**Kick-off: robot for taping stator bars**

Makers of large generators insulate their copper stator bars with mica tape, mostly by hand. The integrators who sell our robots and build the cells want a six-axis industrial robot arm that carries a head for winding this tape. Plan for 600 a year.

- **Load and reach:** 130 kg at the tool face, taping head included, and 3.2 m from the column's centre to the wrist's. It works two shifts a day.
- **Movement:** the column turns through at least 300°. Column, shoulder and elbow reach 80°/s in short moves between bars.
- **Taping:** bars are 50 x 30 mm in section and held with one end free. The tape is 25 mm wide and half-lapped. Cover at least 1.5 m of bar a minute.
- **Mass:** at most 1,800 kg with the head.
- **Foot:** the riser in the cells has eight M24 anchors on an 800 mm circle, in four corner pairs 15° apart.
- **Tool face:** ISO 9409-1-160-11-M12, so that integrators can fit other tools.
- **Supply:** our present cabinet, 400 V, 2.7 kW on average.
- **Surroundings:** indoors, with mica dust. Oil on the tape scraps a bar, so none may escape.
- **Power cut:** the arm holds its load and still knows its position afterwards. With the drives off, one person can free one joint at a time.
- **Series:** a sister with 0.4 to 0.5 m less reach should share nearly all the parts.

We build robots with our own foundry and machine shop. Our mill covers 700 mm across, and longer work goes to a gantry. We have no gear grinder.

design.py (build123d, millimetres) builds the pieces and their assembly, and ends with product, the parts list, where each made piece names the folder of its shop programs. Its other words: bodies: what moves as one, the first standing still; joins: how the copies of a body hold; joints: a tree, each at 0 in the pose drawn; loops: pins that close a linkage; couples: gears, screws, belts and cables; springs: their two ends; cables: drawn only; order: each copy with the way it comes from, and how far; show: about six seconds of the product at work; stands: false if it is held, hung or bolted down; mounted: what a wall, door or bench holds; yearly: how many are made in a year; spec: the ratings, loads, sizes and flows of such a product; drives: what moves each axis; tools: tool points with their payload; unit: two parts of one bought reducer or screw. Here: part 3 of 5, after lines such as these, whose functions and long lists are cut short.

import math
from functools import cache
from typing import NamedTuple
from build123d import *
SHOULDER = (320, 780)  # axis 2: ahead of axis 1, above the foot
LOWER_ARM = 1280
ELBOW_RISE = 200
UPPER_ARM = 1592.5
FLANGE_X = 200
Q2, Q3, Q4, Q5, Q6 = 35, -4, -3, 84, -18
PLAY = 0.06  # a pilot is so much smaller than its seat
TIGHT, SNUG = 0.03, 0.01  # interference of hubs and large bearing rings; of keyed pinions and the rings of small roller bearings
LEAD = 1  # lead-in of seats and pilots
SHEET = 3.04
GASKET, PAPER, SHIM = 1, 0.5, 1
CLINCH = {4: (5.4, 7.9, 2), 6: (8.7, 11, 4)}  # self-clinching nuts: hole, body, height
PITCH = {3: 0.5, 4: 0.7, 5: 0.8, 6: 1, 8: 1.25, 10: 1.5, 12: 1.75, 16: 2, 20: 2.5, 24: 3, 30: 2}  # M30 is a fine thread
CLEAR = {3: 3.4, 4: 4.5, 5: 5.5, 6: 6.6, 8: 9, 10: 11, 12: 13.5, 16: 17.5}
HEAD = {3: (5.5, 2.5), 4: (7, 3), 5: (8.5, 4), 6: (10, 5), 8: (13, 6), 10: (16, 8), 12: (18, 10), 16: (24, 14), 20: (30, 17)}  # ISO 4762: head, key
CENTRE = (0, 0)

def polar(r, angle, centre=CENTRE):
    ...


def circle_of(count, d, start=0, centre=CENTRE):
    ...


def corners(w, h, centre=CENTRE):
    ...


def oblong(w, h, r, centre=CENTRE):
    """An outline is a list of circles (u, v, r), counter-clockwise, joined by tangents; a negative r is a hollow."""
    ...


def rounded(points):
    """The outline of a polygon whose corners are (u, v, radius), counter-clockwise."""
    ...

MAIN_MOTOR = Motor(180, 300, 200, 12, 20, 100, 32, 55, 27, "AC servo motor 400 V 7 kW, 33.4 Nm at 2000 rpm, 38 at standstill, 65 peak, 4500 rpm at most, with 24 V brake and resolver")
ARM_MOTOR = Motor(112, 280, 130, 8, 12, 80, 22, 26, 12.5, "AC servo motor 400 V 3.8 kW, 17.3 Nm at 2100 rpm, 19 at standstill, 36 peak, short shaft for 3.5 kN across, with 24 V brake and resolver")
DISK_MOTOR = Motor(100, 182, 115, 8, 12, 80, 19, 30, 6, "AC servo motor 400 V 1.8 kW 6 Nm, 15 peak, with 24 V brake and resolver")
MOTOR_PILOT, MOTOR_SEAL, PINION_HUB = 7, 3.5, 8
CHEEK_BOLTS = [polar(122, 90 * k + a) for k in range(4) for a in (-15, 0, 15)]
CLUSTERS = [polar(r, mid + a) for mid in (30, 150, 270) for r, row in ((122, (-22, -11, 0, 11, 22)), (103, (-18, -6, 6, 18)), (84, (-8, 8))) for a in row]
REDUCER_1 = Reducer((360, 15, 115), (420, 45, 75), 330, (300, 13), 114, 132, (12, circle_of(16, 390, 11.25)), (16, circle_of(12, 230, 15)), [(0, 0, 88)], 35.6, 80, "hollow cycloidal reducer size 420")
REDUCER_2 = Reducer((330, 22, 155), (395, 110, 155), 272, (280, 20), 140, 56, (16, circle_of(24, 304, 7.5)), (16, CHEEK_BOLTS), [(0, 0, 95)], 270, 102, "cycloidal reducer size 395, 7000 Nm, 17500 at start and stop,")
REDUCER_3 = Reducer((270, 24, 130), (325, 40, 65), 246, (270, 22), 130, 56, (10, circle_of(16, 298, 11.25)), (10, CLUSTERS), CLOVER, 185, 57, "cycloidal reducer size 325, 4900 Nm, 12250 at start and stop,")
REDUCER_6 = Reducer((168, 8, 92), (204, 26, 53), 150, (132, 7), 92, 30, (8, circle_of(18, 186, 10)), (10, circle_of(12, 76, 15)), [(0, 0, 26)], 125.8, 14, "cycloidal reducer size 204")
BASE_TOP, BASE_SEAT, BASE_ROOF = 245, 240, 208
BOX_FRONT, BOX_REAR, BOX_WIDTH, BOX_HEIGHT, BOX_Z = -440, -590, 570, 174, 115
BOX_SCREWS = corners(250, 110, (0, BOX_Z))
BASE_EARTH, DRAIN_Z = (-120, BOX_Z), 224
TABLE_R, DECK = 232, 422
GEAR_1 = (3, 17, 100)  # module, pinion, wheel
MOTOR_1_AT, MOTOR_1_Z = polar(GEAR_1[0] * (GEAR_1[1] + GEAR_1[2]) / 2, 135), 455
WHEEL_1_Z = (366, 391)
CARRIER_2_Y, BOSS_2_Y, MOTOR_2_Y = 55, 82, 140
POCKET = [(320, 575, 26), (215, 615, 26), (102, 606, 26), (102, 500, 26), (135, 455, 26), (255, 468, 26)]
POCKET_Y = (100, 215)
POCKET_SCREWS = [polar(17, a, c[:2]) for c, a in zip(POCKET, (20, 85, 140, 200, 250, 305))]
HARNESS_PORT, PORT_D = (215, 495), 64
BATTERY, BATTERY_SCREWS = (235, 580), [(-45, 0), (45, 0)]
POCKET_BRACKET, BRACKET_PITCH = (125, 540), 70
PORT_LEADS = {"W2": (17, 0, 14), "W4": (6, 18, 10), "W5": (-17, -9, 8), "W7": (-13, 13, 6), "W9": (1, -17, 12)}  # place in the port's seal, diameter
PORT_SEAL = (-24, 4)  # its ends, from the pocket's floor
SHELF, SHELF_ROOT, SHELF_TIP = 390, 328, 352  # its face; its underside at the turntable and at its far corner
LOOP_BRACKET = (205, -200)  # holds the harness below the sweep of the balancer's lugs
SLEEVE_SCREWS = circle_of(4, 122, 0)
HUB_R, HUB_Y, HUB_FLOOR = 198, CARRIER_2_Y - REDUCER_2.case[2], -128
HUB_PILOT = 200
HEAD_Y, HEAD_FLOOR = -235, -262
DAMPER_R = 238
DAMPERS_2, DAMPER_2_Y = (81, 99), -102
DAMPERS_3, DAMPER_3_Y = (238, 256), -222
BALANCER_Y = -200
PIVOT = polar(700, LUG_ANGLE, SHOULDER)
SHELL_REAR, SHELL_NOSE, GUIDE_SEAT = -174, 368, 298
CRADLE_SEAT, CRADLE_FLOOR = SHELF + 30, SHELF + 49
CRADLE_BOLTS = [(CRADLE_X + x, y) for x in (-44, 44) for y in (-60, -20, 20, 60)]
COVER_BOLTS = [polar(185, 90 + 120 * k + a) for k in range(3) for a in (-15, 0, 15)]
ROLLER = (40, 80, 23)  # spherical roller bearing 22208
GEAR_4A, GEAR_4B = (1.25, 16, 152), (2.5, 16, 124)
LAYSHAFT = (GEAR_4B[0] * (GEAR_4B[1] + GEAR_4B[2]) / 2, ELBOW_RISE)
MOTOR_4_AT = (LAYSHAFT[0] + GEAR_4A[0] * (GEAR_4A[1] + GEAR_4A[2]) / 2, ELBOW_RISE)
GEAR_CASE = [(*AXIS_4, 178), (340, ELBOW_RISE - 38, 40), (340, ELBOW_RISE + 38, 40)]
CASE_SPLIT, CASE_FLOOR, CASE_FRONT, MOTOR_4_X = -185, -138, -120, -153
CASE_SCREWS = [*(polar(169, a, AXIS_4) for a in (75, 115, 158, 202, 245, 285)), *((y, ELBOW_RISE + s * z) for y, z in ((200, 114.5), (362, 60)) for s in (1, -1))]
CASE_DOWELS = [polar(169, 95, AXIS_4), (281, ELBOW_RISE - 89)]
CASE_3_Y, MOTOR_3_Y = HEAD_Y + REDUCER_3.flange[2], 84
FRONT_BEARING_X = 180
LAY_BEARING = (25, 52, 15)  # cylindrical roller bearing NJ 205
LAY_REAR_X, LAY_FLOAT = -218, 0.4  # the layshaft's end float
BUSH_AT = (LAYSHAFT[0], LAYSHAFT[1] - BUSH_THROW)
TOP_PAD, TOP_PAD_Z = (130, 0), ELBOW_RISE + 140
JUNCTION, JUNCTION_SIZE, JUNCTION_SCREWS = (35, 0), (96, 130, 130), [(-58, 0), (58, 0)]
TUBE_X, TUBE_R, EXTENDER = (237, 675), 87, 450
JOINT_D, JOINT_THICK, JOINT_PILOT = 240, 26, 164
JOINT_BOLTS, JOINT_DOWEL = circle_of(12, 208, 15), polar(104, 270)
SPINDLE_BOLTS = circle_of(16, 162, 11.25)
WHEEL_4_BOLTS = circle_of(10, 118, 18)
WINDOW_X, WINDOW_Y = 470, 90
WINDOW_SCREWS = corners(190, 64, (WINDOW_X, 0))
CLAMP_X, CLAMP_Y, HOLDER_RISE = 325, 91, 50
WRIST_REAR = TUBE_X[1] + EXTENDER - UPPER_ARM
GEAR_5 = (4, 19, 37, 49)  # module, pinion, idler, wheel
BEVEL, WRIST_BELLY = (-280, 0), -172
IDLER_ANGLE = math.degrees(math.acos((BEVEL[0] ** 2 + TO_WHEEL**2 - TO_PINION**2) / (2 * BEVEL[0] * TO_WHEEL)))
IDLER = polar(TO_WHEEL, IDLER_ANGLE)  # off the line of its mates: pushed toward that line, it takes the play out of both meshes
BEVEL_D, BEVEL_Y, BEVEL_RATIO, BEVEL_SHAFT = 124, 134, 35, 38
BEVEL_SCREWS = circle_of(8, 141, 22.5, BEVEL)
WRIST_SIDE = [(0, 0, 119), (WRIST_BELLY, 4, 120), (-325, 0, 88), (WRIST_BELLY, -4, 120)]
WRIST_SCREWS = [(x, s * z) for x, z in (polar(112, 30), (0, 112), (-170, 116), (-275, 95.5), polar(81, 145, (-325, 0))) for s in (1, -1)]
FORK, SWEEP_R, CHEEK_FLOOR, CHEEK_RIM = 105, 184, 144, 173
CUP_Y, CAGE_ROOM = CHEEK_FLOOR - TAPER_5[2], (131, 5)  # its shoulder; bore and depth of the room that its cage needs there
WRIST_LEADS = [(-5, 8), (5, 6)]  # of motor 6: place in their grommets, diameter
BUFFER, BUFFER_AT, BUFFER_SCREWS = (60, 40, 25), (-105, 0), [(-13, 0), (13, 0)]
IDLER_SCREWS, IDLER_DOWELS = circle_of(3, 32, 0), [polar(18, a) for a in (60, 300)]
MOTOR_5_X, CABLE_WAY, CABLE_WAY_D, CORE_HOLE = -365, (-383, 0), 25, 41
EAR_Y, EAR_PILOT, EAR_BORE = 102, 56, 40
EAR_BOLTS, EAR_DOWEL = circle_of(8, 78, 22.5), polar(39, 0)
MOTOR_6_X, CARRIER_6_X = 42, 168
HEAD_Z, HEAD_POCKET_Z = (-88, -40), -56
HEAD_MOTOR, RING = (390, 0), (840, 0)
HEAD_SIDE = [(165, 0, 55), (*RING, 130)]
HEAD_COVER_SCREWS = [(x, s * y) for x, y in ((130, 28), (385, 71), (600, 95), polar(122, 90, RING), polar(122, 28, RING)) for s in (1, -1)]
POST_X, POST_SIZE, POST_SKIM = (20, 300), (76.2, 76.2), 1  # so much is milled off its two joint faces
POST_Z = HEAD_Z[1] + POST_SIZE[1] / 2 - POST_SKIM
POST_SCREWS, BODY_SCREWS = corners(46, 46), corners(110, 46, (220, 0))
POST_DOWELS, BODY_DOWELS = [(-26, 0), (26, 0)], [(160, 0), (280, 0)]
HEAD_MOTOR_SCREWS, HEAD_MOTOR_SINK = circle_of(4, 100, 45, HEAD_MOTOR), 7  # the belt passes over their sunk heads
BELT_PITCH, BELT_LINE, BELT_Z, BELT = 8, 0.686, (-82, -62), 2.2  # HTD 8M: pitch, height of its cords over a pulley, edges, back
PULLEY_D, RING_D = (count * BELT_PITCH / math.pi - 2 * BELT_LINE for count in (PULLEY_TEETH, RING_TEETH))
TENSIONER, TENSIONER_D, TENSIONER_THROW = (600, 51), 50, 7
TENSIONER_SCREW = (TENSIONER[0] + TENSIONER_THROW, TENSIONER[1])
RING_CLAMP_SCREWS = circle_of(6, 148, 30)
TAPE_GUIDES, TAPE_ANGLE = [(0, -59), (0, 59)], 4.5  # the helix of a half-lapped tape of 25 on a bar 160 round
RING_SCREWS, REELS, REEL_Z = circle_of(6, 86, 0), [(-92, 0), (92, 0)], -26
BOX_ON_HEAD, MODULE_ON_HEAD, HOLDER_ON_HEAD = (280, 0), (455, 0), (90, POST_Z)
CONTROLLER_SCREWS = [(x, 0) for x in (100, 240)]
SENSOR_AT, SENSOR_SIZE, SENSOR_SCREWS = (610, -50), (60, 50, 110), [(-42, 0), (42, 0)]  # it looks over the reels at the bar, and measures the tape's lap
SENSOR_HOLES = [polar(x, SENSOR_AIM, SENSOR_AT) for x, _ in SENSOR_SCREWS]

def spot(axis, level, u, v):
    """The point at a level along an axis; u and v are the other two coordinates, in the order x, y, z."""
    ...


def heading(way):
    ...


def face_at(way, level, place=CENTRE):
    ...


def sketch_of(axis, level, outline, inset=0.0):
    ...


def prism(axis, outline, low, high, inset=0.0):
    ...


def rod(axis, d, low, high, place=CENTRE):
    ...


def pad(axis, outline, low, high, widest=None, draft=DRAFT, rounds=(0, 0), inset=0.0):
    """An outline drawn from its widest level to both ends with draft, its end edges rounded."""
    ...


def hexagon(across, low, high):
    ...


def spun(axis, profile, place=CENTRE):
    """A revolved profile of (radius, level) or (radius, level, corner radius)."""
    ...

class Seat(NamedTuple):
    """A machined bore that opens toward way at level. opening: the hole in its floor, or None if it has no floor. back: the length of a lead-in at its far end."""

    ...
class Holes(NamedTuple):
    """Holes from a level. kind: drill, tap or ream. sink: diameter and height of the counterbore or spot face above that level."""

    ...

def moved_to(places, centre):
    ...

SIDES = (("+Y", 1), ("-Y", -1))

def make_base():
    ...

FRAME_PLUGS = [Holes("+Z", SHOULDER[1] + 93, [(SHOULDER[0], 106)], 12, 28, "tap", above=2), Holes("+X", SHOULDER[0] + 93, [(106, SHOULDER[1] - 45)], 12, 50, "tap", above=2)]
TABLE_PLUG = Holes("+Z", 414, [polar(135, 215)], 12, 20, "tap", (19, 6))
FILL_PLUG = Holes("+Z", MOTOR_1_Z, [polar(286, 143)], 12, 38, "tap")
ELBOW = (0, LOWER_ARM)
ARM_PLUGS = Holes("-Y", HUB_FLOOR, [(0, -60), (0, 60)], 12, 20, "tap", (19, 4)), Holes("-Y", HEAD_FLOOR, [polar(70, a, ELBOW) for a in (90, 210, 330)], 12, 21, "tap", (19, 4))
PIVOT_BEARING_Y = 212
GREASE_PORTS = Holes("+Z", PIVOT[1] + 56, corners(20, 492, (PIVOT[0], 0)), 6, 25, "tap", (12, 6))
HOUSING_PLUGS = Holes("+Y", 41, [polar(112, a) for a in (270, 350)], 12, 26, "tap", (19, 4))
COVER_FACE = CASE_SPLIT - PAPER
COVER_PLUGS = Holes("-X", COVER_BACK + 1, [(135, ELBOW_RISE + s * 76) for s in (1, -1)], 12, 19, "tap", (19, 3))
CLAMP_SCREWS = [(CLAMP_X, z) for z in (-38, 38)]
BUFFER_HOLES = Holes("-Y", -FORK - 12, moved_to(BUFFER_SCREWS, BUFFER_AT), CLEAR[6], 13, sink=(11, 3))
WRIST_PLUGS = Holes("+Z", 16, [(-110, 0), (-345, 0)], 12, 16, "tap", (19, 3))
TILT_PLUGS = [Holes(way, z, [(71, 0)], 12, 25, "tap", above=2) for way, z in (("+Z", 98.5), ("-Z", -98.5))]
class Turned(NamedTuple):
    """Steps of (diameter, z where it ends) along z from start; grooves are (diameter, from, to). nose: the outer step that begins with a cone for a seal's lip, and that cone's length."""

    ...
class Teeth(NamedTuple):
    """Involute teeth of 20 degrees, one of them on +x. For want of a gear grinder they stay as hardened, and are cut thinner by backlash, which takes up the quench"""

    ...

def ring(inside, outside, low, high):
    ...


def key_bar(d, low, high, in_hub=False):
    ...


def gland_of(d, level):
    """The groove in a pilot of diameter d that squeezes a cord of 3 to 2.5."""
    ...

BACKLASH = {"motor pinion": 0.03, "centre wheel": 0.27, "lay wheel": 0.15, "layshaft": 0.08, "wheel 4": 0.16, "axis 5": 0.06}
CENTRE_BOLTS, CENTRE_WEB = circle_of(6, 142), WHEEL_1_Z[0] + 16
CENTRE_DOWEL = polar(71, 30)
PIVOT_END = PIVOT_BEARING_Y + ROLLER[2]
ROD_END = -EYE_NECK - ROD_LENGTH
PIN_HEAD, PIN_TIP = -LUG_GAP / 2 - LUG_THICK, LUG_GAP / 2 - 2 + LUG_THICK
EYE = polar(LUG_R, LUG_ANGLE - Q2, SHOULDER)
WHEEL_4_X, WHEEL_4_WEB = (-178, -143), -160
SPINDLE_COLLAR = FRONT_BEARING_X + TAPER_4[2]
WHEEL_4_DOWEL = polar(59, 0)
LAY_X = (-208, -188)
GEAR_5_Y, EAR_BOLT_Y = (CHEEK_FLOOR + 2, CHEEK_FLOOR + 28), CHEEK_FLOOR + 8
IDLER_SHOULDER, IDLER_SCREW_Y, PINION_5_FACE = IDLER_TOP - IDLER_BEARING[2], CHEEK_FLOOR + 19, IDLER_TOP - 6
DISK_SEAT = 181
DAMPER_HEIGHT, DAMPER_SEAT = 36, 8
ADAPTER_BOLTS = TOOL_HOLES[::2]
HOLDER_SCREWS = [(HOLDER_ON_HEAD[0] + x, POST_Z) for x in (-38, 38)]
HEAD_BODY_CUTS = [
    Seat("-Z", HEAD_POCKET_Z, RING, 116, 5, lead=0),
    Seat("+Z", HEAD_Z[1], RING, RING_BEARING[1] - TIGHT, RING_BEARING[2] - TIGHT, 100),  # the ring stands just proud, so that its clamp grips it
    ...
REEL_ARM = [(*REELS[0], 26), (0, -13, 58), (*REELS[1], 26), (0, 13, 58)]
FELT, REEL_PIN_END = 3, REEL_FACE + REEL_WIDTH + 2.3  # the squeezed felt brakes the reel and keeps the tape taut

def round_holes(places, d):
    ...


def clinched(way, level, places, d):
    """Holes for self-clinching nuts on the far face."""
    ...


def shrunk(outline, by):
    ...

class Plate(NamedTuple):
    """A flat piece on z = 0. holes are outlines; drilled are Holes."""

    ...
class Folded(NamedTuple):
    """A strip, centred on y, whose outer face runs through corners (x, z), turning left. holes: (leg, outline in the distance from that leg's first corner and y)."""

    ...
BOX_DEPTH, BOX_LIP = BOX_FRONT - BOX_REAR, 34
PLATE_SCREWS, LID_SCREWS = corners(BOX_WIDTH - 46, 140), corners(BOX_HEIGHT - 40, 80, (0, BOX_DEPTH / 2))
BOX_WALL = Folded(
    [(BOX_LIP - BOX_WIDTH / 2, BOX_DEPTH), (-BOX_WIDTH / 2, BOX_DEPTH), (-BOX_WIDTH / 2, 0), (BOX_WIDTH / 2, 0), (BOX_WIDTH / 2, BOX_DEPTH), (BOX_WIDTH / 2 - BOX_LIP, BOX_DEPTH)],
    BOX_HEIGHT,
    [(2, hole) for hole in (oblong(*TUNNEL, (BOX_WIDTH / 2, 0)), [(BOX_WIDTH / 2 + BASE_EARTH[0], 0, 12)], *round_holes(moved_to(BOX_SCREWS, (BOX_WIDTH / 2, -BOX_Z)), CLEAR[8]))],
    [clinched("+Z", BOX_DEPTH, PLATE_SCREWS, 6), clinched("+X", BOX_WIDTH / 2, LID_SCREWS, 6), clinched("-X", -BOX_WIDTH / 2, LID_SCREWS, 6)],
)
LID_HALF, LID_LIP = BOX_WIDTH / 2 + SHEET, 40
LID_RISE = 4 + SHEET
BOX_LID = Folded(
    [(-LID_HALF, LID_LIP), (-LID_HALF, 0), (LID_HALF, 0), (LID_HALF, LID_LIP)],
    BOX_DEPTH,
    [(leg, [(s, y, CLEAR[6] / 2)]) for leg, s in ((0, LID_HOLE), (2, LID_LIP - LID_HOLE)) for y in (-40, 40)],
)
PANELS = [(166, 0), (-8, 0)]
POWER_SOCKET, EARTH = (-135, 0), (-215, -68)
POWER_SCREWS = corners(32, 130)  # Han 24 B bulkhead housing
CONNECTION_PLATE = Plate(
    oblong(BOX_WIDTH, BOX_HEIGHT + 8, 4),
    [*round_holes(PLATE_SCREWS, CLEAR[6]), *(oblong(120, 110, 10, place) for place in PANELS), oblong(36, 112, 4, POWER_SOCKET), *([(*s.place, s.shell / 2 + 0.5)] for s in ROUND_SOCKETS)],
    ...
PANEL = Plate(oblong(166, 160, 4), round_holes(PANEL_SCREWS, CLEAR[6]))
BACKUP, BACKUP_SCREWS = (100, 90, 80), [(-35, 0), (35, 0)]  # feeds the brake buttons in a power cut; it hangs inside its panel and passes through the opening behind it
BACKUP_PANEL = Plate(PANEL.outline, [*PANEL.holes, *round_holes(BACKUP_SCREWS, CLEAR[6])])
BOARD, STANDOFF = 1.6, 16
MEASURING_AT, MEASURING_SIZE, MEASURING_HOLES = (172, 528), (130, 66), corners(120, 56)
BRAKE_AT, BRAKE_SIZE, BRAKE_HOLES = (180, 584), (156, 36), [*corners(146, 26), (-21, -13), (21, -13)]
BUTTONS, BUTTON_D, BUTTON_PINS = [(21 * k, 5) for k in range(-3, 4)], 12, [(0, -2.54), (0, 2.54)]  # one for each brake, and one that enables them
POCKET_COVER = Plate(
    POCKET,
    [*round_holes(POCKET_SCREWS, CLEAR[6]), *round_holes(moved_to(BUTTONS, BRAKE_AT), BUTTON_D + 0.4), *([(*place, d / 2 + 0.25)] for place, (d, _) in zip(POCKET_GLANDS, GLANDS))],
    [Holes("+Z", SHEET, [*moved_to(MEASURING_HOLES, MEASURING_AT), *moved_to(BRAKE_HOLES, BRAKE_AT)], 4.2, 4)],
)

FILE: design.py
POCKET_GASKET = Plate(POCKET, [shrunk(POCKET, 17), *round_holes(POCKET_SCREWS, CLEAR[6])], thick=GASKET)
MEASURING_BOARD = Plate(oblong(*MEASURING_SIZE, 2), round_holes(MEASURING_HOLES, 3.2), thick=BOARD)
BRAKE_BOARD = Plate(oblong(*BRAKE_SIZE, 2), round_holes(BRAKE_HOLES, 3.2), [Holes("+Z", BOARD, [p for place in BUTTONS for p in moved_to(BUTTON_PINS, place)], 1.3, 2)], BOARD)

HOSE = 50
WINDOW_COVER = Plate(oblong(214, 90, 20, (WINDOW_X, 0)), round_holes(WINDOW_SCREWS, CLEAR[6]))
FITTING_SCREWS = [(WINDOW_X + x, 0) for x in (-50, 50)]
HOSE_COVER = Plate(WINDOW_COVER.outline, [*WINDOW_COVER.holes, [(WINDOW_X, 0, 22)]], [clinched("+Z", SHEET, FITTING_SCREWS, 6)])
BRACKET_EYE = oblong(56, 76, 16, (38, 0))
BRACKET = Folded([(-30, 86), (-30, 0), (18, 0)], 96, [(0, BRACKET_EYE), *((1, [(30, y, CLEAR[6] / 2)]) for y in (-BRACKET_PITCH / 2, BRACKET_PITCH / 2))])
REEL_PLATE = Plate(REEL_ARM, [[(0, 0, 35)], *round_holes(RING_SCREWS, CLEAR[6]), *round_holes([*REELS, *TAPE_GUIDES], CLEAR[8])])
RING_CLAMP = Plate([(0, 0, 82)], [[(0, 0, 59)], *round_holes(RING_CLAMP_SCREWS, CLEAR[6])])
MODULE_SCREWS = [(MODULE_ON_HEAD[0], y) for y in (-52, 52)]
HEAD_COVER = Plate(HEAD_SIDE, [[(*RING, 36)], *round_holes([*HEAD_COVER_SCREWS, *HEAD_BODY_CUTS[-1].places], CLEAR[6])], [clinched("-Z", 0, MODULE_SCREWS, 6)])
GEAR_GASKET = Plate(GEAR_CASE, [shrunk(GEAR_CASE, 18), *round_holes([*CASE_SCREWS, *CASE_DOWELS], CLEAR[8])], thick=PAPER)
WRIST_GASKET = Plate(WRIST_SIDE, [shrunk(WRIST_SIDE, 14), *round_holes(WRIST_SCREWS, CLEAR[6])], thick=GASKET)

make_box_wall, make_box_lid, make_connection_plate, make_blank_panel = BOX_WALL.solid, BOX_LID.solid, CONNECTION_PLATE.solid, PANEL.solid
make_pocket_cover, make_measuring_board, make_brake_board = POCKET_COVER.solid, MEASURING_BOARD.solid, BRAKE_BOARD.solid
make_tube_cover, make_hose_cover, make_harness_bracket = WINDOW_COVER.solid, HOSE_COVER.solid, BRACKET.solid
make_reel_plate, make_head_cover, make_gear_gasket, make_wrist_gasket = REEL_PLATE.solid, HEAD_COVER.solid, GEAR_GASKET.solid, WRIST_GASKET.solid
make_pocket_gasket, make_ring_clamp, make_backup_panel = POCKET_GASKET.solid, RING_CLAMP.solid, BACKUP_PANEL.solid


# ================================================================ bought units
def built(added, removed=()):
    with BuildPart() as part:
        add(added)
        if removed:
            add(removed, mode=Mode.SUBTRACT)
    return part.part


def tapped(*features):
    """The threads of a bought piece."""
    ends = [(h, spot(h.way, h.level, *place)) for h in features if h.kind == "tap" for place in h.places]
    return [{"male": False, "d": h.d, "pitch": PITCH[h.d], "from": list(p), "to": list(p - heading(h.way) * h.depth)} for h, p in ends]


def male(d, length):
    return [{"male": True, "d": d, "pitch": PITCH[d], "from": [0, 0, 0], "to": [0, 0, -length]}]


def fine(outside, d, pitch, end):
    return [{"male": outside, "d": d, "pitch": pitch, "from": [0, 0, 0], "to": [0, 0, end]}]


def make_screw(d, length):
    head, key = HEAD[d]
    with BuildPart() as part:
        add(spun("Z", [(0, -length), (d / 2, -length), (d / 2, 0), (head / 2, 0), (head / 2, 0.9 * d), (head / 2 - 0.1 * d, d), (0, d)]))
        with BuildSketch(Plane.XY.offset(d)):
            RegularPolygon(key / 2, 6, major_radius=False)
        extrude(amount=-0.55 * d, mode=Mode.SUBTRACT)
    return part.part


def make_oil_plug():
    return built([rod("Z", 12, -12, 0), rod("Z", 17, 0, 4)], [hexagon(6, -3, 4)])


def make_set_screw(d, length):
    return built(rod("Z", d, -length, 0), [hexagon(d / 2, -6, 0)])


def make_clinch_nut(d):
    shank, body, height = CLINCH[d]
    return built([ring(d, shank, -0.9, 0), ring(d, body, 0, height)])


def make_circlip(groove, thick):
    return built(ring(groove, groove + 10, 0, thick), [Pos(0, -3, 0) * Solid.make_box(groove, 6, thick)])


def make_earth_lug():
    return built([prism("Z", [(0, 0, 7), (0, 8, 3)], 0, 2), rod("Z", 5, 2, 14, (0, 8))], [rod("Z", 6.4, 0, 2)])


def make_dowel(d, length):
    return Turned(0, [(d, length)], edge=d / 10).solid()


def make_inner_ring(bore, outside, width):
    return ring(bore, bore + 0.36 * (outside - bore), 0, width)


def make_outer_ring(bore, outside, width):
    return ring(bore + 0.36 * (outside - bore) + 0.1, outside, 0, width)


def make_spherical_inner(bore, outside, width):  # with its rollers
    with BuildPart() as part:
        add(ring(bore, outside, 0, width))
        with Locations((0, 0, width / 2)):
            Sphere((bore + outside) / 4, mode=Mode.INTERSECT)
    return part.part


def make_spherical_outer(bore, outside, width):
    with BuildPart() as part:
        add(ring(bore, outside, 0, width))
        with Locations((0, 0, width / 2)):
            Sphere((bore + outside) / 4 + 0.05, mode=Mode.SUBTRACT)
    return part.part


def make_lip_seal(bore, outside, width):
    a, b = bore / 2, outside / 2
    return spun("Z", [(a, 0), (a + 2, 0), (a + 2, width - 2), (b - 2, width - 2), (b - 2, 0), (b, 0), (b, width), (a, width)])


def make_end_cap(d, width):
    return spun("Z", [(0, width - 2), (d / 2 - 2, width - 2), (d / 2 - 2, 0), (d / 2, 0), (d / 2, width), (0, width)])


def make_o_ring(d, level):
    """A cord of 3 in a groove of a pilot of diameter d."""
    return Solid.make_torus(d / 2 - 1, 1.5, Plane.XY.offset(level))


def o_ring_groove(d, level):
    floor, low, high = gland_of(d, level)
    return ring(floor, d + 2, low, high)


FACE_GROOVE = 2.4


def make_face_ring(r):
    """A cord of 3 in the face of a reducer's carrier."""
    if len(r.face_seal) == 1:
        return make_o_ring(2 * r.face_seal[0][2] + 2, FACE_GROOVE - 1.5)
    run = sketch_of("Z", FACE_GROOVE - 1.5, r.face_seal).outer_wire()
    return Solid.sweep(Face(Wire.make_circle(1.5, Plane(run @ 0, z_dir=run % 0))), run)


# A motor stands with its flange face on z = 0 and its shaft along +z.
def motor_levels(m):
    """The rear of the housing, and the ends of stator and brake."""
    back = -round(0.84 * m.length)
    return back, (round(0.62 * back), round(0.16 * back)), (back + m.flange, round(0.7 * back))


def make_motor_housing(m):
    back, half, notch = motor_levels(m)[0], m.side / 2 - 1, m.bolt_circle / 8**0.5 - HEAD[m.bolt][0] / 2 - 2
    quarter = [(half, notch, 3), (notch, notch, m.bolt / 2), (notch, half, 3)]
    fluted = rounded([(*polar(math.hypot(u, v), math.degrees(math.atan2(v, u)) + 90 * k), r) for k in range(4) for u, v, r in quarter])
    return built(
        [prism("Z", oblong(m.side, m.side, 0.12 * m.side), -m.flange, 0), prism("Z", fluted, back, -m.flange), rod("Z", m.pilot - PLAY, 0, MOTOR_PILOT)],
        [
            rod("Z", 0.84 * m.side, back + m.flange, -m.flange),
            rod("Z", 2 * m.shaft, back, MOTOR_PILOT),
            o_ring_groove(m.pilot, MOTOR_SEAL),
            *Holes("+Z", 0, circle_of(4, m.bolt_circle, 45), CLEAR[m.bolt], m.flange).solids(),
        ],
    )


def make_motor_cap(m):
    back, end = motor_levels(m)[0], -m.length
    octagon = rounded([(*polar(0.535 * m.side, 22.5 + 45 * k), m.side / 12) for k in range(8)])
    return built([pad("Z", octagon, end + 2, back, back, 2, (3, 0)), rod("Z", 0.42 * m.side, end, end + 3)], [prism("Z", octagon, end + 6, back, 6)])


def socket_of(m):
    """The diameter of a motor's two sockets, and their places on it: power and brake, then resolver."""
    side, back = m.side / 2 - 1, motor_levels(m)[0]
    if m is MAIN_MOTOR:
        return 22, [at("-Y", -side, (x, back + 20)) for x in (-14, 14)]
    if m is ARM_MOTOR:
        return 18, [at("-Z", -m.length, (0, y)) for y in (-12, 12)]
    return 14, [at("+Z", back + 4, (side + 9, y)) for y in (-10, 10)]


def make_motor_socket(m):
    d = socket_of(m)[0]
    return built([prism("Z", oblong(d + 4, d + 4, 2), 0, d / 2), rod("Z", d, 0, d + 4)], [rod("Z", d - 4, d - 4, d + 4).cut(rod("Z", 3, 0, d + 4, (d / 2 - 2, 0)))])


def make_stator(m):
    return ring(0.5 * m.side + 1, 0.84 * m.side, *motor_levels(m)[1])


def make_brake(m):
    return ring(m.shaft + 0.4, 0.7 * m.side, *motor_levels(m)[2])


def make_resolver(m):
    back = motor_levels(m)[0]
    return ring(m.shaft + 0.6, 2.4 * m.shaft, back - 16, back)


def make_motor_bearing(m):
    return ring(m.shaft + PLAY, 2 * m.shaft, 0, m.flange)


def make_rotor(m):
    back, stack, brake = motor_levels(m)
    shaft = [Turned(back - 16, [(m.shaft, m.shaft_length)]).solid(), rod("Z", m.shaft + 8, brake[1] + 0.1, -m.flange - 0.1)]
    return built([*shaft, rod("Z", 0.5 * m.side, *stack), key_bar(m.shaft, PINION_HUB, m.shaft_length - 1)])


def shaft_socket(m):
    return [*Seat("-Z", PINION_HUB, CENTRE, m.shaft - SNUG, m.shaft_length - PINION_HUB, 0, 0.5).solids(), key_bar(m.shaft, 0, m.shaft_length, True)]


def make_motor_pinion(m, teeth):
    hub, neck, shoulder = m.shaft / 2 + 7, teeth.tip / 2 - 2.3 * teeth.module, teeth.low - 2
    body = spun("Z", [(0, PINION_HUB), (hub, PINION_HUB), (hub, shoulder), (neck, shoulder, 1.2), (neck, teeth.low), (0, teeth.low)])
    return built([body, rod("Z", teeth.tip, teeth.low, teeth.high)], [*shaft_socket(m), teeth.gaps()])


PINION_1_TEETH = Teeth(*GEAR_1[:2], MOTOR_1_Z - WHEEL_1_Z[1] - 1, MOTOR_1_Z - WHEEL_1_Z[0], BACKLASH["motor pinion"])
PINION_4_TEETH = Teeth(*GEAR_4A[:2], MOTOR_4_X - LAY_X[1] - 1, MOTOR_4_X - LAY_X[0] + 1, BACKLASH["motor pinion"])


class Inside(NamedTuple):
    """The inner layout of a cycloidal reducer."""

    body: float  # diameter of the carrier
    width: float  # of a main bearing
    bearings: tuple
    discs: tuple
    sun: float  # radius of the input gear
    cranks: list
    posts: list
    pin: float
    seal: tuple  # the lip seal between case and carrier: from, to


def inside_of(r):
    body, width = round(0.86 * r.race), round(0.16 * (r.case[2] - r.case[1]))
    mouth = max(r.case[1], r.face[1]) + 1
    first, last = mouth + (12 if r.race > 200 else 7) + 2, min(r.case[2], r.length) - 2
    sun = r.bore / 2 - 0.05 if "hollow" in r.name else 0.27 * r.bore
    orbit = body / 2 - 7 + sun
    return Inside(body, width, (first, last - width), (first + width + 1, last - width - 9), sun, circle_of(3, orbit), circle_of(3, orbit, 60), round(0.09 * r.race), (mouth, first - 2))


def case_holes(r):
    d, places = r.case_bolts
    if r is REDUCER_2:
        return Holes("+Z", r.flange[2], places, d, 32, "tap")
    return Holes("+Z", r.flange[2], places, CLEAR[d], r.flange[2] - r.flange[1])


def carrier_holes(r):
    d, places = r.carrier_bolts
    return Holes("-Z", 0, places, d, 1.5 * d + 3, "tap")


def make_reducer_case(r):
    (d, low, high), inner = r.case, inside_of(r)
    added = [rod("Z", d - PLAY, low, high), rod("Z", *r.flange)]
    if r is REDUCER_2:
        added.append(rod("Z", HUB_PILOT - PLAY, high, high + 7))
    bores = [rod("Z", r.race - 8, low, r.length + 2), rod("Z", r.race, inner.bearings[0], inner.bearings[1] + inner.width), rod("Z", 2 * inner.sun + 0.2, low, high + 8)]
    return built(added, [*bores, o_ring_groove(*seal_of(r)), *case_holes(r).solids()])


def seal_of(r):
    return (HUB_PILOT, r.case[2] + 3.5) if r is REDUCER_2 else (r.case[0], r.flange[2] + 8)


def make_reducer_carrier(r):
    inner = inside_of(r)
    low, high = inner.discs
    plates = [rod("Z", r.face[0] - PLAY, 0, r.face[1]), rod("Z", inner.body, r.face[1], low), rod("Z", inner.body, high, r.length)]
    shoulders = [rod("Z", inner.body + 10, inner.bearings[0] + inner.width, low), rod("Z", inner.body + 10, high, inner.bearings[1])]
    posts = [rod("Z", 1.6 * inner.pin, low, high, place) for place in inner.posts]
    seats = [rod("Z", inner.pin, low - 2, r.length, place) for place in inner.cranks]
    groove = prism("Z", r.face_seal, 0, FACE_GROOVE, -2).cut(prism("Z", r.face_seal, 0, FACE_GROOVE, 2))
    return built([*plates, *shoulders, *posts], [groove, rod("Z", 2 * inner.sun + 0.1, 0, r.length), rod("Z", inner.body - 12, r.length - 12, r.length), *seats, *carrier_holes(r).solids()])


def make_output_seal(r):
    """Its lip runs on the carrier's hardened and ground rim, and faces the oil."""
    inner = inside_of(r)
    return built(at("-Z", inner.seal[1]) * make_lip_seal(inner.body, r.race - 8, inner.seal[1] - inner.seal[0]))


def make_main_bearing(r):
    inner = inside_of(r)
    return ring(inner.body, r.race - 0.1, 0.05, inner.width - 0.05)


def make_cycloid_disc(r):
    inner = inside_of(r)
    thick = (inner.discs[1] - inner.discs[0]) / 2
    holes = [*(rod("Z", inner.pin, -thick, thick, place) for place in inner.cranks), *(rod("Z", 1.6 * inner.pin + 6, -thick, thick, place) for place in inner.posts)]
    return built(rod("Z", r.race - 4, 0.5, thick, (0, 1.5)), [rod("Z", 2 * inner.sun + 6, -thick, thick), *holes])


def make_crank(r):
    inner = inside_of(r)
    return built([rod("Z", inner.pin, inner.discs[0] - 2, r.length - 2), rod("Z", 2 * (inner.cranks[0][0] - inner.sun) - 0.4, r.length - 11, r.length - 2)])

CENTRE_GEAR_HOLES = Holes("+Z", WHEEL_1_Z[0] - BASE_SEAT, CENTRE_BOLTS, 8, 10, "tap")


def make_centre_gear():
    top = CENTRE_GEAR_HOLES.level
    sun, discs = inside_of(REDUCER_1).sun, inside_of(REDUCER_1).discs
    steps = [rod("Z", 2 * sun, discs[0] - 8, top), rod("Z", 2 * sun + 4, discs[0] + 0.1, discs[1] - 0.1), rod("Z", 164, top - 10, top), rod("Z", 120 - PLAY, top, top + 12)]
    return built(steps, [rod("Z", 104, 0, top + 12), rod("Z", 10, top - 8, top, CENTRE_DOWEL), *CENTRE_GEAR_HOLES.solids()])


def make_input_gear(r, m, reach):
    """On the motor's shaft, in the motor's coordinates."""
    return built(Turned(PINION_HUB, [(m.shaft + 12, m.shaft_length + 3), (2 * inside_of(r).sun, reach)], edge=LEAD).solid(), shaft_socket(m))


# The right-angle gearbox of axis 5 lies with its output along +z and its input toward -x.
BEVEL_END = Holes("+Z", PINION_5_FACE - 0.5, [CENTRE], 8, 18, "tap")
BEVEL_RINGS = [(BEVEL_D, CHEEK_FLOOR - 10), (BEVEL_D, 10 - BEVEL_Y)]
BEVEL_WINDOWS, BEVEL_WINDOW_D = (-94, 94), 30  # its case is open to the wrist's oil, above and below at each end


def make_bevel_case():
    flange = Holes("+Z", -BEVEL_Y, moved_to(BEVEL_SCREWS, (-BEVEL[0], 0)), CLEAR[6], 10)
    added = [rod("Z", BEVEL_D - PLAY, -BEVEL_Y, CHEEK_FLOOR), rod("Z", 156, -BEVEL_Y - 10, -BEVEL_Y)]
    rooms = [rod("Z", 108, -110, -22), rod("Z", 108, 22, 110), rod("Z", 30.1, -122, 110), rod("Z", 45.1, 110, CHEEK_FLOOR), rod("X", 34.1, -70, 0), rod("Z", 76, -22, 22)]
    windows = [rod("Y", BEVEL_WINDOW_D, -BEVEL_D, BEVEL_D, (0, z)) for z in BEVEL_WINDOWS]
    return built(added, [*rooms, *windows, *(o_ring_groove(*seal) for seal in BEVEL_RINGS), *flange.solids()])


def make_bevel_output():
    wheel = spun("Z", [(0, 17.5), (37, 17.5), (37, 23), (52, 23), (52, 38), (0, 38)])
    shaft = Turned(-121.9, [(30, 100), (50, 109.9), (45, GEAR_5_Y[0]), (BEVEL_SHAFT, BEVEL_END.level)]).solid()
    return built([shaft, wheel, key_bar(BEVEL_SHAFT, GEAR_5_Y[0], BEVEL_END.level - 1)], BEVEL_END.solids())


def make_bevel_input():
    """In the motor's coordinates."""
    tip = BEVEL[0] - MOTOR_5_X - 18
    return built(spun("Z", [(0, PINION_HUB), (17, PINION_HUB), (17, tip - 14), (12, tip), (0, tip)]), shaft_socket(ARM_MOTOR))


HEAD_MOTOR_HOLES = Holes("-Z", 0, circle_of(4, 100, 45), 6, 14, "tap")


def make_head_motor():
    body = [pad("Z", oblong(112, 112, 14), 0, 95, draft=0), pad("Z", oblong(104, 104, 18), 95, 270, draft=0), pad("Z", [(0, 0, 50)], 270, 345, rounds=(0, 6))]
    plugs = [rod("X", 26, -82, -45, (y, 300)) for y in (-18, 18)]
    return built([*body, *plugs, rod("Z", 80 - PLAY, -5, 0)], [rod("Z", 19.1, -5, 60), rod("Z", 50.2, 59.9, 240.1), *HEAD_MOTOR_HOLES.solids()])


def make_head_motor_shaft():
    return built([rod("Z", 19, -45, 60), rod("Z", 50, 60, 240), key_bar(19, -45, -18)])


BELT_RUN = [(*HEAD_MOTOR, PULLEY_D / 2), (*RING, RING_D / 2), (*TENSIONER, -TENSIONER_D / 2 - BELT)]
TENSIONER_Z = BELT_Z[0] - 2, BELT_Z[1] + 2
TENSIONER_SEAT = HEAD_POCKET_Z - 16


def make_belt():
    return built(prism("Z", BELT_RUN, *BELT_Z, -BELT), [prism("Z", BELT_RUN, *BELT_Z)])


def make_tensioner_hub():
    """Turned about its screw until the belt is taut, then clamped by it."""
    return built(rod("Z", 34, TENSIONER_Z[0], HEAD_POCKET_Z), Holes("-Z", TENSIONER_SEAT, [(TENSIONER_THROW, 0)], 8.4, 17, sink=(14, 13)).solids())


def make_bar_sensor():
    length, _, height = SENSOR_SIZE
    windows = [prism("X", oblong(18, 16, 3, (y, height - 16)), length / 2 - 1, length / 2) for y in (-10, 10)]
    return built(make_lugged_box(SENSOR_SIZE, SENSOR_SCREWS, 6), windows)


def make_lugged_box(size, places, d, shift=CENTRE):
    """A bought box on a foot of 5 with two screw holes."""
    length, width, height = size
    foot = prism("Z", [(*place, 10) for place in places], 0, 5)
    return built([foot, pad("Z", oblong(length, width, 8, shift), 0, height, draft=0, rounds=(0, 4))], Holes("+Z", 5, places, CLEAR[d], 5, sink=(HEAD[d][0] + 4, height)).solids())


def make_grommet():
    return built([prism("Z", BRACKET_EYE, -2, 0, -1.5), prism("Z", BRACKET_EYE, 0, SHEET), prism("Z", BRACKET_EYE, SHEET, SHEET + 2, -1.5)], [prism("Z", BRACKET_EYE, -2, SHEET + 2, 3)])


def make_hose_holder():
    foot = prism("Z", oblong(40, 100, 8), 0, 8)
    return built([foot, rod("Z", 30, 8, 18), rod("X", HOSE + 22, -20, 20, (0, HOLDER_RISE))], [rod("X", HOSE + 2, -21, 21, (0, HOLDER_RISE)), *Holes("+Z", 8, [(0, -38), (0, 38)], CLEAR[8], 8, sink=(14, 80)).solids()])


def make_hose_fitting():
    places = moved_to(FITTING_SCREWS, (-WINDOW_X, 0))
    foot = prism("Z", [(*places[0], 10), (0, -1, 38), (*places[1], 10), (0, 1, 38)], 0, 5)
    return built([foot, rod("Z", HOSE + 20, 5, 32)], [rod("Z", 44, 0, 8), rod("Z", HOSE + 2, 8, 32), *Holes("+Z", 5, places, CLEAR[6], 5).solids()])


def make_power_socket():
    hood = [prism("Z", oblong(43, 140, 4), 0, 4), prism("Z", oblong(43, 118, 6), 4, 29), prism("Z", oblong(34, 104, 4), -22, 0)]
    return built(hood, [prism("Z", oblong(35, 110, 3), 12, 29), *Holes("+Z", 4, POWER_SCREWS, CLEAR[4], 4).solids()])


def make_round_socket(s):
    mouth = rod("Z", s.shell - 4, 8, 22).cut(rod("Z", 3, 8, 22, (0, s.shell / 2 - 2)))
    return built([prism("Z", oblong(s.flange, s.flange, 3), 0, 3), rod("Z", s.shell, -16, 22)], [mouth, *Holes("+Z", 3, corners(s.pitch, s.pitch), 3.2, 3).solids()])


def make_gland(d, lead):
    return built([hexagon(d + 4, 0, 18), rod("Z", d, -10, 0), rod("Z", d + 1, 18, 24)], [rod("Z", lead, -10, 24)])


def make_thin_nut(d, across, height):
    return built(hexagon(across, 0, height), [rod("Z", d, 0, height)])


def make_brake_button():
    """Its cap lies sunk in a guard, whose foot seals on the panel."""
    pins = [rod("Z", 1, STANDOFF, STANDOFF + 3.5, place) for place in BUTTON_PINS]
    return built([rod("Z", 19, -8, 0), rod("Z", BUTTON_D, 0, STANDOFF), *pins], [rod("Z", 17, -8, -7), ring(15, 17, -7, -3)])


def make_box_seal():
    """Stuck into a lid; the wall's edge squeezes it by a third."""
    gap = LID_RISE - SHEET
    with BuildPart() as part:
        with BuildSketch(Plane.XY.offset(SHEET)):
            Rectangle(BOX_WIDTH, BOX_DEPTH)
            Rectangle(BOX_WIDTH - 24, BOX_DEPTH - 24, mode=Mode.SUBTRACT)
        extrude(amount=1.5 * gap)
        ends = part.edges().filter_by(Axis.Y).group_by(Axis.Z)[0].sort_by(Axis.X)
        fillet([ends[0], ends[-1]], BOX_LID.radius)
    return part.part


def make_port_grommet():
    """A split plug that is laid round the cables and swells against them and the cored port as it is drawn up; its slits and screws are not drawn"""
    low, high = PORT_SEAL
    return built([rod("Y", PORT_D + 5, low, 0), rod("Y", PORT_D + 8, 0, high)], [rod("Y", d, low, high, place) for *place, d in PORT_LEADS.values()])


def make_lead_grommet(bore):
    """Grips and seals the two leads of motor 6 in a bore."""
    return built([rod("Z", bore + 1.2, -14, 0), rod("Z", bore + 6, 0, 2)], [rod("Z", d, -14, 2, (0, -z)) for z, d in WRIST_LEADS])


BUFFER_THREADS = Holes("-Z", 0, BUFFER_SCREWS, 6, 10, "tap")


def make_wrist_buffer():
    """A lug of the tilt housing meets it just past either end of axis 5. Its threads are blind, and its rubber foot seals the screws' holes."""
    return built(pad("Z", oblong(*BUFFER[:2], 6), 0, BUFFER[2], draft=2, rounds=(0, 3)), BUFFER_THREADS.solids())


BACKUP_THREADS = Holes("-Z", 0, BACKUP_SCREWS, 6, 10, "tap")


def make_backup_battery():
    return built(pad("Z", oblong(*BACKUP[:2], 8), 0, BACKUP[2], draft=0, rounds=(0, 4)), BACKUP_THREADS.solids())


# ================================================================ places
def at(way, level, place=CENTRE, turn=0):
    return face_at(way, level, place).location * Rot(0, 0, turn)


def point(frame, *xyz):
    return [round(v, 3) for v in (frame * Pos(*xyz)).position]


def toward(frame, way):
    way = heading(way) if isinstance(way, str) else Vector(*way).normalized()
    return [round(v, 6) for v in (frame * Pos(way)).position - frame.position]


def meshed(turn, driver, driven, bearing):
    """How far a gear is turned when its mate, from which it lies at that bearing, is turned by turn."""
    return bearing + 180 + 180 / driven - (turn - bearing) * driver / driven


FLOOR = Pos()
ARM = Pos(SHOULDER[0], 0, SHOULDER[1]) * Rot(0, Q2, 0)
HOUSING = ARM * Pos(0, 0, LOWER_ARM) * Rot(0, Q3, 0)
TUBE = HOUSING * Pos(0, 0, ELBOW_RISE) * Rot(Q4, 0, 0)
EXTENSION = TUBE * Pos(TUBE_X[1], 0, 0)
WRIST = TUBE * Pos(UPPER_ARM, 0, 0)
TILT = WRIST * Rot(0, Q5, 0)
TURN = TILT * Rot(Q6, 0, 0)
TOOL = TURN * Pos(FLANGE_X, 0, 0)
WINDER = TOOL * Pos(*RING)
CRADLE = Pos(0, BALANCER_Y, 0)
BALANCER = CRADLE * Pos(PIVOT[0], 0, PIVOT[1]) * Rot(0, -math.degrees(math.atan2(EYE[1] - PIVOT[1], EYE[0] - PIVOT[0])), 0)
PULL_ROD = BALANCER * Pos(math.dist(EYE, PIVOT), 0, 0)
BOX = Plane((BOX_FRONT, 0, BOX_Z), x_dir=(0, 1, 0), z_dir=(-1, 0, 0)).location
SOCKETS = BOX * Pos(0, 0, BOX_DEPTH + SHEET)
LID_Y = POCKET_Y[1] + GASKET + SHEET
LID = at("-Y", LID_Y)  # the pocket's cover, seen from inside

LAY_TURN = meshed(Q4, GEAR_4B[2], GEAR_4B[1], 0)
IDLER_TURN = meshed(-Q5, GEAR_5[3], GEAR_5[2], IDLER_ANGLE)
BEVEL_TURN = meshed(IDLER_TURN, GEAR_5[2], GEAR_5[1], math.degrees(math.atan2(-IDLER[1], BEVEL[0] - IDLER[0])))
MOTORS = {
    1: at("-Z", MOTOR_1_Z, MOTOR_1_AT, 135),
    2: at("-Y", MOTOR_2_Y, SHOULDER),
    3: HOUSING * at("-Y", MOTOR_3_Y, CENTRE, 90),
    4: HOUSING * at("-X", MOTOR_4_X, MOTOR_4_AT, 180),
    5: WRIST * at("+X", MOTOR_5_X),
    6: TILT * at("+X", MOTOR_6_X),
}
ROTORS = MOTORS | {1: at("-Z", MOTOR_1_Z, MOTOR_1_AT, -meshed(0, GEAR_1[2], GEAR_1[1], 135)), 4: MOTORS[4] * Rot(0, 0, -meshed(LAY_TURN, GEAR_4A[2], GEAR_4A[1], 0))}
MOTOR_KINDS = {1: ("Main", 1), 2: ("Main", 2), 3: ("Main", 3), 4: ("Arm", 1), 5: ("Arm", 2), 6: ("Disk", 1)}
MOTOR_BODIES = {1: "frame", 2: "frame", 3: "arm housing", 4: "arm housing", 5: "upper arm", 6: "tilt housing"}
MOTOR_SIZES = {"Main": MAIN_MOTOR, "Arm": ARM_MOTOR, "Disk": DISK_MOTOR}
REDUCERS = {1: REDUCER_1, 2: REDUCER_2, 3: REDUCER_3, 6: REDUCER_6}
CASES = {1: at("+Z", BASE_SEAT), 2: ARM * at("-Y", CARRIER_2_Y), 3: HOUSING * at("+Y", HEAD_Y), 6: TILT * at("-X", CARRIER_6_X)}
CARRIERS = {1: CASES[1], 2: at("-Y", CARRIER_2_Y, SHOULDER), 3: ARM * at("+Y", HEAD_Y, ELBOW, 180), 6: TURN * at("-X", CARRIER_6_X)}


def motor_bearings(*axes):
    size = MOTOR_SIZES[MOTOR_KINDS[axes[0]][0]]
    return [MOTORS[k] * Pos(0, 0, z) for k in axes for z in (-size.flange, motor_levels(size)[0])]


def motor_sockets(*axes):
    return [MOTORS[k] * place for k in axes for place in socket_of(MOTOR_SIZES[MOTOR_KINDS[k][0]])[1]]


def main_bearings(k):
    return [CARRIERS[k] * Pos(0, 0, z) for z in inside_of(REDUCERS[k]).bearings]


def discs(k):
    return [CARRIERS[k] * Pos(0, 0, sum(inside_of(REDUCERS[k]).discs) / 2) * Rot(flip, 0, 0) for flip in (0, 180)]


def cranks(k):
    return [CARRIERS[k] * Pos(*place) for place in inside_of(REDUCERS[k]).cranks]


def both_sides(frame, level):
    return [frame * at(way, s * level) for way, s in SIDES]


def on_holes(frame, holes):
    return [frame * at(holes.way, holes.level, place) for place in holes.places]


ROLLERS = [*both_sides(BALANCER, PIVOT_BEARING_Y), PULL_ROD * at("+Y", -ROLLER[2] / 2)]
TAPERS_4 = [TUBE * at("+X", x) for x in (CASE_FLOOR, FRONT_BEARING_X)]
LAY_BEARINGS = [HOUSING * at("+X", x, LAYSHAFT) for x in (CASE_FLOOR, LAY_REAR_X - LAY_BEARING[2])]
LAY_CUPS = [LAY_BEARINGS[0], LAY_BEARINGS[1] * Pos(0, 0, -LAY_FLOAT)]
LAY = HOUSING * at("+X", 0, LAYSHAFT, LAY_TURN)
BUSHES = [HOUSING * at("-X", CASE_FLOOR + LAY_BEARING[2], BUSH_AT, 180), HOUSING * at("+X", LAY_REAR_X - LAY_BEARING[2] - LAY_FLOAT, BUSH_AT)]
TAPERS_5 = both_sides(WRIST, CUP_Y)
IDLER_AT = WRIST * at("-Y", -IDLER_SHOULDER, IDLER)
WRIST_COVERS = both_sides(WRIST, CHEEK_RIM + GASKET)
DAMPERS = [*(ARM * at("+Y", DAMPER_2_Y, polar(DAMPER_R, a), 90) for a in DAMPERS_2), *(ARM * at("+Y", DAMPER_3_Y, polar(DAMPER_R, a, ELBOW), -sum(DAMPERS_3) / 2) for a in DAMPERS_3)]
BRACKETS = [at("+Y", POCKET_Y[0], POCKET_BRACKET, 180), ARM * at("-Y", HUB_FLOOR - 2, CENTRE, 90), HOUSING * at("+Z", TOP_PAD_Z, TOP_PAD, 180), at("+Z", SHELF, LOOP_BRACKET, 90)]
TAPER_PLUGS = [p for frame, group in ((FLOOR, FRAME_PLUGS), (TILT, TILT_PLUGS)) for holes in group for p in on_holes(frame, holes)]
PLUGS = [*on_holes(FLOOR, TABLE_PLUG), *(p for holes in ARM_PLUGS for p in on_holes(ARM, holes)), *on_holes(HOUSING, COVER_PLUGS), *on_holes(HOUSING, HOUSING_PLUGS), *on_holes(WRIST_COVERS[1], WRIST_PLUGS), *on_holes(FLOOR, FILL_PLUG)]
STANDOFFS = POCKET_COVER.drilled[0].places
PINION_WASHER = WRIST * at("-Y", -PINION_5_FACE, BEVEL)
REEL_WASHERS = [WINDER * at("+Z", REEL_PIN_END, place) for place in REELS]
LUGS = [at("-X", BOX_FRONT, BASE_EARTH), SOCKETS * at("+Z", 0, EARTH, 90)]
HOLDERS = [EXTENSION * at("-Y", -CLAMP_Y, (CLAMP_X, 0)), TOOL * at("-Y", -POST_SIZE[0] / 2, HOLDER_ON_HEAD, 90)]
HEAD_BACK = HEAD_Z[0] - SHEET
BOX_LIDS = [BOX * at(way, -s * (BOX_HEIGHT / 2 + LID_RISE), (0, BOX_DEPTH / 2)) for way, s in SIDES]
BUTTONS_AT = [LID * Pos(*place) for place in moved_to(BUTTONS, BRAKE_AT)]
GUIDES_AT = [WINDER * at("+Z", REEL_Z, place, turn) for place, turn in zip(TAPE_GUIDES, (0, 180))]
TIED = [((190, -312, 130), (1, 0, -1), (0.9, 0.6, 0.9)), ((245, -150, 320), (1, 0, 0), (0, 1, 1))]  # the loop past axis 3: place, across the bundle, along it
TIES = [HOUSING * Plane(*tie).location for tie in TIED]
LOOP_TIES = [Plane(place, (1, 0, -lean), (lean, inward, 1)).location for place, lean, inward in (((218, -332, 545), 0.2, -0.1), ((246, -322, 640), 0.35, 0.4))]  # the loop past axis 2
HEAD_TIE = TOOL * Plane((380, -45, 345), (0, 1, 0), (-1, 0, 0)).location  # the loop of the head motor's leads
DOWELS = [
    at("+Z", WHEEL_1_Z[0] - 8, CENTRE_DOWEL), TUBE * at("-X", WHEEL_4_X[1] + 10, WHEEL_4_DOWEL), TILT * at("-Y", 10 - EAR_Y, EAR_DOWEL),
    EXTENSION * at("+X", -10, JOINT_DOWEL), WRIST * at("+X", WRIST_REAR - 10, JOINT_DOWEL),
]
SMALL_DOWELS = [frame * at(way, level - 10, place) for frame, way, level, places in ((HOUSING, "+X", CASE_SPLIT, CASE_DOWELS), (TOOL, "+X", POST_X[0], POST_DOWELS), (TOOL, "+Z", HEAD_Z[1], BODY_DOWELS)) for place in places]
PLATE_AT, HOSE_COVER_AT, HEAD_COVER_AT = BOX * Pos(0, 0, BOX_DEPTH), TUBE * at("-Y", -WINDOW_Y), TOOL * Pos(0, 0, HEAD_BACK)


def behind(frame, holes):
    return [place * at("-Z", -SHEET) for place in on_holes(frame, holes)]


# Self-clinching nuts: body, sheet, thread, places
NUTS = {
    **{f"box {holes.way}": ("base", "Box wall-1", 6, behind(BOX, holes)) for holes in BOX_WALL.drilled},
    "panels": ("base", "Connection plate-1", 6, behind(PLATE_AT, CONNECTION_PLATE.drilled[0])),
    "sockets": ("base", "Connection plate-1", 4, behind(PLATE_AT, CONNECTION_PLATE.drilled[1])),
    "hose fitting": ("upper arm", "Hose cover-1", 6, behind(HOSE_COVER_AT, *HOSE_COVER.drilled)),
    "module": ("tool", "Head cover-1", 6, behind(HEAD_COVER_AT, *HEAD_COVER.drilled)),
}


def bolted(frame, way, level, places, d, length):
    return (d, length), [frame * at(way, level, place) for place in places]


def motor_screws(k):
    m = MOTOR_SIZES[MOTOR_KINDS[k][0]]
    return bolted(MOTORS[k], "-Z", -m.flange, circle_of(4, m.bolt_circle, 45), m.bolt, {12: 40, 8: 25}[m.bolt])


# Every screw joint: its body, then size and places. All are ISO 4762, class 12.9, tightened by torque and set with thread locker.
SCREWS = {
    "carrier 1": ("base", *bolted(FLOOR, "-Z", BASE_ROOF, REDUCER_1.carrier_bolts[1], 16, 55)),
    "box": ("base", *bolted(FLOOR, "-X", BOX_FRONT - SHEET, BOX_SCREWS, 8, 16)),
    "connection plate": ("base", *bolted(SOCKETS, "+Z", 0, PLATE_SCREWS, 6, 10)),
    "earth": ("base", (6, 10), [LUGS[0] * Pos(0, 0, 2)]),
    "site earth": ("base", (6, 10), [LUGS[1] * Pos(0, 0, 2)]),
    "panels": ("base", *bolted(SOCKETS, "+Z", SHEET, CONNECTION_PLATE.drilled[0].places[1:], 6, 10)),
    "backup battery": ("base", *bolted(SOCKETS, "+Z", SHEET, moved_to(BACKUP_SCREWS, PANELS[0]), 6, 12)),
    "sockets": ("base", *bolted(SOCKETS, "+Z", 4, CONNECTION_PLATE.drilled[1].places, 4, 10)),
    "round sockets": ("base", *bolted(SOCKETS, "+Z", 3, CONNECTION_PLATE.drilled[2].places, 3, 6)),
    "lids left": ("base", *bolted(BOX, "+X", LID_HALF, LID_SCREWS, 6, 10)),
    "lids right": ("base", *bolted(BOX, "-X", -LID_HALF, LID_SCREWS, 6, 10)),
    "centre wheel": ("centre gear", *bolted(FLOOR, "+Z", CENTRE_WEB, CENTRE_BOLTS, 8, 25)),
    "case 1": ("frame", *bolted(FLOOR, "-Z", BASE_SEAT + REDUCER_1.flange[1], REDUCER_1.case_bolts[1], 12, 50)),
    "sleeve": ("frame", *bolted(FLOOR, "+Z", DECK + 8, SLEEVE_SCREWS, 6, 16)),
    "carrier 2": ("frame", *bolted(FLOOR, "+Y", BOSS_2_Y, moved_to(CHEEK_BOLTS, SHOULDER), 16, 45)),
    "motor 1": ("frame", *motor_screws(1)),
    "motor 2": ("frame", *motor_screws(2)),
    "cradle": ("frame", *bolted(CRADLE, "+Z", CRADLE_SEAT, CRADLE_BOLTS, 16, 55)),
    "grease ports": ("frame", (6, 10), on_holes(CRADLE, GREASE_PORTS)),
    "pocket cover": ("frame", *bolted(LID, "-Z", 0, POCKET_SCREWS, 6, 16)),
    "boards": ("frame", *bolted(LID, "+Z", STANDOFF + BOARD, STANDOFFS, 3, 6)),
    "battery": ("frame", *bolted(FLOOR, "+Y", POCKET_Y[0] + 5, moved_to(BATTERY_SCREWS, BATTERY), 6, 12)),
    "case 2": ("lower arm", *bolted(ARM, "-Y", HUB_FLOOR, REDUCER_2.case_bolts[1], 16, 55)),
    "carrier 3": ("lower arm", *bolted(ARM, "-Y", HEAD_FLOOR, moved_to(CLUSTERS, ELBOW), 10, 40)),
    "dampers": ("lower arm", (6, 16), [place * Pos(0, 0, DAMPER_SEAT) for place in DAMPERS]),
    "eye pin": ("lower arm", *bolted(PULL_ROD, "+Y", PIN_TIP + 6, [CENTRE], 16, 30)),
    **{f"bracket {k + 1}": (body, *bolted(BRACKETS[k], "+Z", SHEET, [(0, -BRACKET_PITCH / 2), (0, BRACKET_PITCH / 2)], 6, 12)) for k, body in enumerate(("frame", "lower arm", "arm housing", "frame"))},
    "balancer cover": ("balancer", *bolted(BALANCER, "-X", SHELL_REAR - 26, COVER_BOLTS, 12, 50)),
    **{f"pivot {way}": ("balancer", *bolted(BALANCER, way, s * (PIVOT_END + 5), [CENTRE], 16, 75)) for way, s in SIDES},
    "piston": ("pull rod", *bolted(PULL_ROD, "-X", ROD_END - 30, [CENTRE], 20, 60)),
    "case 3": ("arm housing", *bolted(HOUSING, "-Y", HEAD_Y + REDUCER_3.flange[1], REDUCER_3.case_bolts[1], 10, 45)),
    "motor 3": ("arm housing", *motor_screws(3)),
    "motor 4": ("arm housing", *motor_screws(4)),
    "gear cover": ("arm housing", *bolted(HOUSING, "-X", COVER_FACE - 11, CASE_SCREWS, 8, 25)),
    "junction": ("arm housing", *bolted(HOUSING, "+Z", TOP_PAD_Z + 5, moved_to(JUNCTION_SCREWS, JUNCTION), 6, 16)),
    "spindle": ("upper arm", *bolted(TUBE, "-X", SPINDLE_COLLAR + 10, SPINDLE_BOLTS, 8, 30)),
    "wheel 4": ("upper arm", *bolted(TUBE, "-X", WHEEL_4_WEB - 8, WHEEL_4_BOLTS, 10, 45)),
    "extender": ("upper arm", *bolted(EXTENSION, "-X", -JOINT_THICK, JOINT_BOLTS, 12, 50)),
    "wrist": ("upper arm", *bolted(WRIST, "-X", WRIST_REAR - JOINT_THICK, JOINT_BOLTS, 12, 50)),
    **{f"window {way}": ("upper arm", *bolted(TUBE, way, s * (WINDOW_Y + SHEET), WINDOW_SCREWS, 6, 12)) for way, s in SIDES},
    "hose fitting": ("upper arm", *bolted(TUBE, "-Y", -WINDOW_Y - SHEET - 5, FITTING_SCREWS, 6, 12)),
    "holder 1": ("upper arm", *bolted(EXTENSION, "-Y", -CLAMP_Y - 8, CLAMP_SCREWS, 8, 20)),
    "motor 5": ("upper arm", *motor_screws(5)),
    "bevel": ("upper arm", *bolted(WRIST, "+Y", BEVEL_Y + 10, BEVEL_SCREWS, 6, 20)),
    "buffer": ("upper arm", (6, 20), on_holes(WRIST, BUFFER_HOLES)),
    "idler": ("upper arm", *bolted(WRIST, "-Y", -IDLER_SCREW_Y, moved_to(IDLER_SCREWS, IDLER), 12, 40)),
    **{f"wrist cover {k + 1}": ("upper arm", *bolted(cover, "+Z", 7, WRIST_SCREWS, 6, 16)) for k, cover in enumerate(WRIST_COVERS)},
    "pinion 5": ("bevel shaft", *bolted(PINION_WASHER, "+Z", 3, [CENTRE], 8, 16)),
    **{f"ear {way}": ("tilt housing", *bolted(TILT, way, s * EAR_BOLT_Y, EAR_BOLTS, 10, 65)) for way, s in SIDES},
    "case 6": ("tilt housing", *bolted(TILT, "+X", CARRIER_6_X - REDUCER_6.flange[1], REDUCER_6.case_bolts[1], 8, 40)),
    "motor 6": ("tilt housing", *motor_screws(6)),
    "disk": ("tool", *bolted(TURN, "+X", DISK_SEAT, REDUCER_6.carrier_bolts[1], 10, 25)),
    "adapter": ("tool", *bolted(TOOL, "+X", POST_X[0], ADAPTER_BOLTS, 12, 35)),
    "post": ("tool", *bolted(TOOL, "-X", 5, POST_SCREWS, 10, 35)),
    "head body": ("tool", *bolted(TOOL, "-Z", HEAD_Z[1] - 25, BODY_SCREWS, 10, 45)),
    "head motor": ("tool", *bolted(TOOL, "-Z", HEAD_POCKET_Z + HEAD_MOTOR_SINK, HEAD_MOTOR_SCREWS, 6, 20)),
    "head cover": ("tool", *bolted(TOOL, "-Z", HEAD_BACK, HEAD_COVER_SCREWS, 6, 12)),
    "terminal box": ("tool", *bolted(TOOL, "-Z", HEAD_BACK - 5, HEAD_BODY_CUTS[-1].places, 6, 20)),
    "module": ("tool", *bolted(TOOL, "-Z", HEAD_BACK - 5, MODULE_SCREWS, 6, 12)),
    "controller": ("tool", *bolted(TOOL, "+Z", POST_Z + POST_SIZE[1] / 2 + 5, CONTROLLER_SCREWS, 8, 20)),
    "sensor": ("tool", *bolted(TOOL, "+Z", HEAD_Z[1] + 5, SENSOR_HOLES, 6, 16)),
    "ring clamp": ("tool", *bolted(WINDER, "+Z", HEAD_Z[1] + SHEET, RING_CLAMP_SCREWS, 6, 16)),
    "tensioner": ("tool", *bolted(TOOL, "-Z", TENSIONER_SEAT, [TENSIONER_SCREW], 8, 30)),
    "holder 2": ("tool", *bolted(TOOL, "-Y", -POST_SIZE[0] / 2 - 8, HOLDER_SCREWS, 8, 20)),
    "reel plate": ("winder", *bolted(WINDER, "+Z", REEL_Z + SHEET, RING_SCREWS, 6, 12)),
    "reel pins": ("winder", *bolted(WINDER, "-Z", REEL_Z, REELS, 8, 16)),
    "reels": ("winder", *bolted(WINDER, "+Z", REEL_PIN_END + 3, REELS, 8, 16)),
}


def copies(places, piece):
    return [place * piece for place in places]


def screws_of(d, length):
    return copies([place for _, size, places in SCREWS.values() if size == (d, length) for place in places], make_screw(d, length))


def nuts_of(d):
    return copies([place for *_, size, places in NUTS.values() if size == d for place in places], make_clinch_nut(d))


def at_axes(table, *axes):
    return [table[k] for k in axes]


if __name__ == "__main__":
    assembly = Compound(children=[
        FLOOR * make_base(),  # Base-1
        BOX * make_box_wall(),  # Box wall-1

        *copies(BOX_LIDS, make_box_lid()),  # Box lid
        *copies(BOX_LIDS, make_box_seal()),  # Box seal
        PLATE_AT * make_connection_plate(),  # Connection plate-1
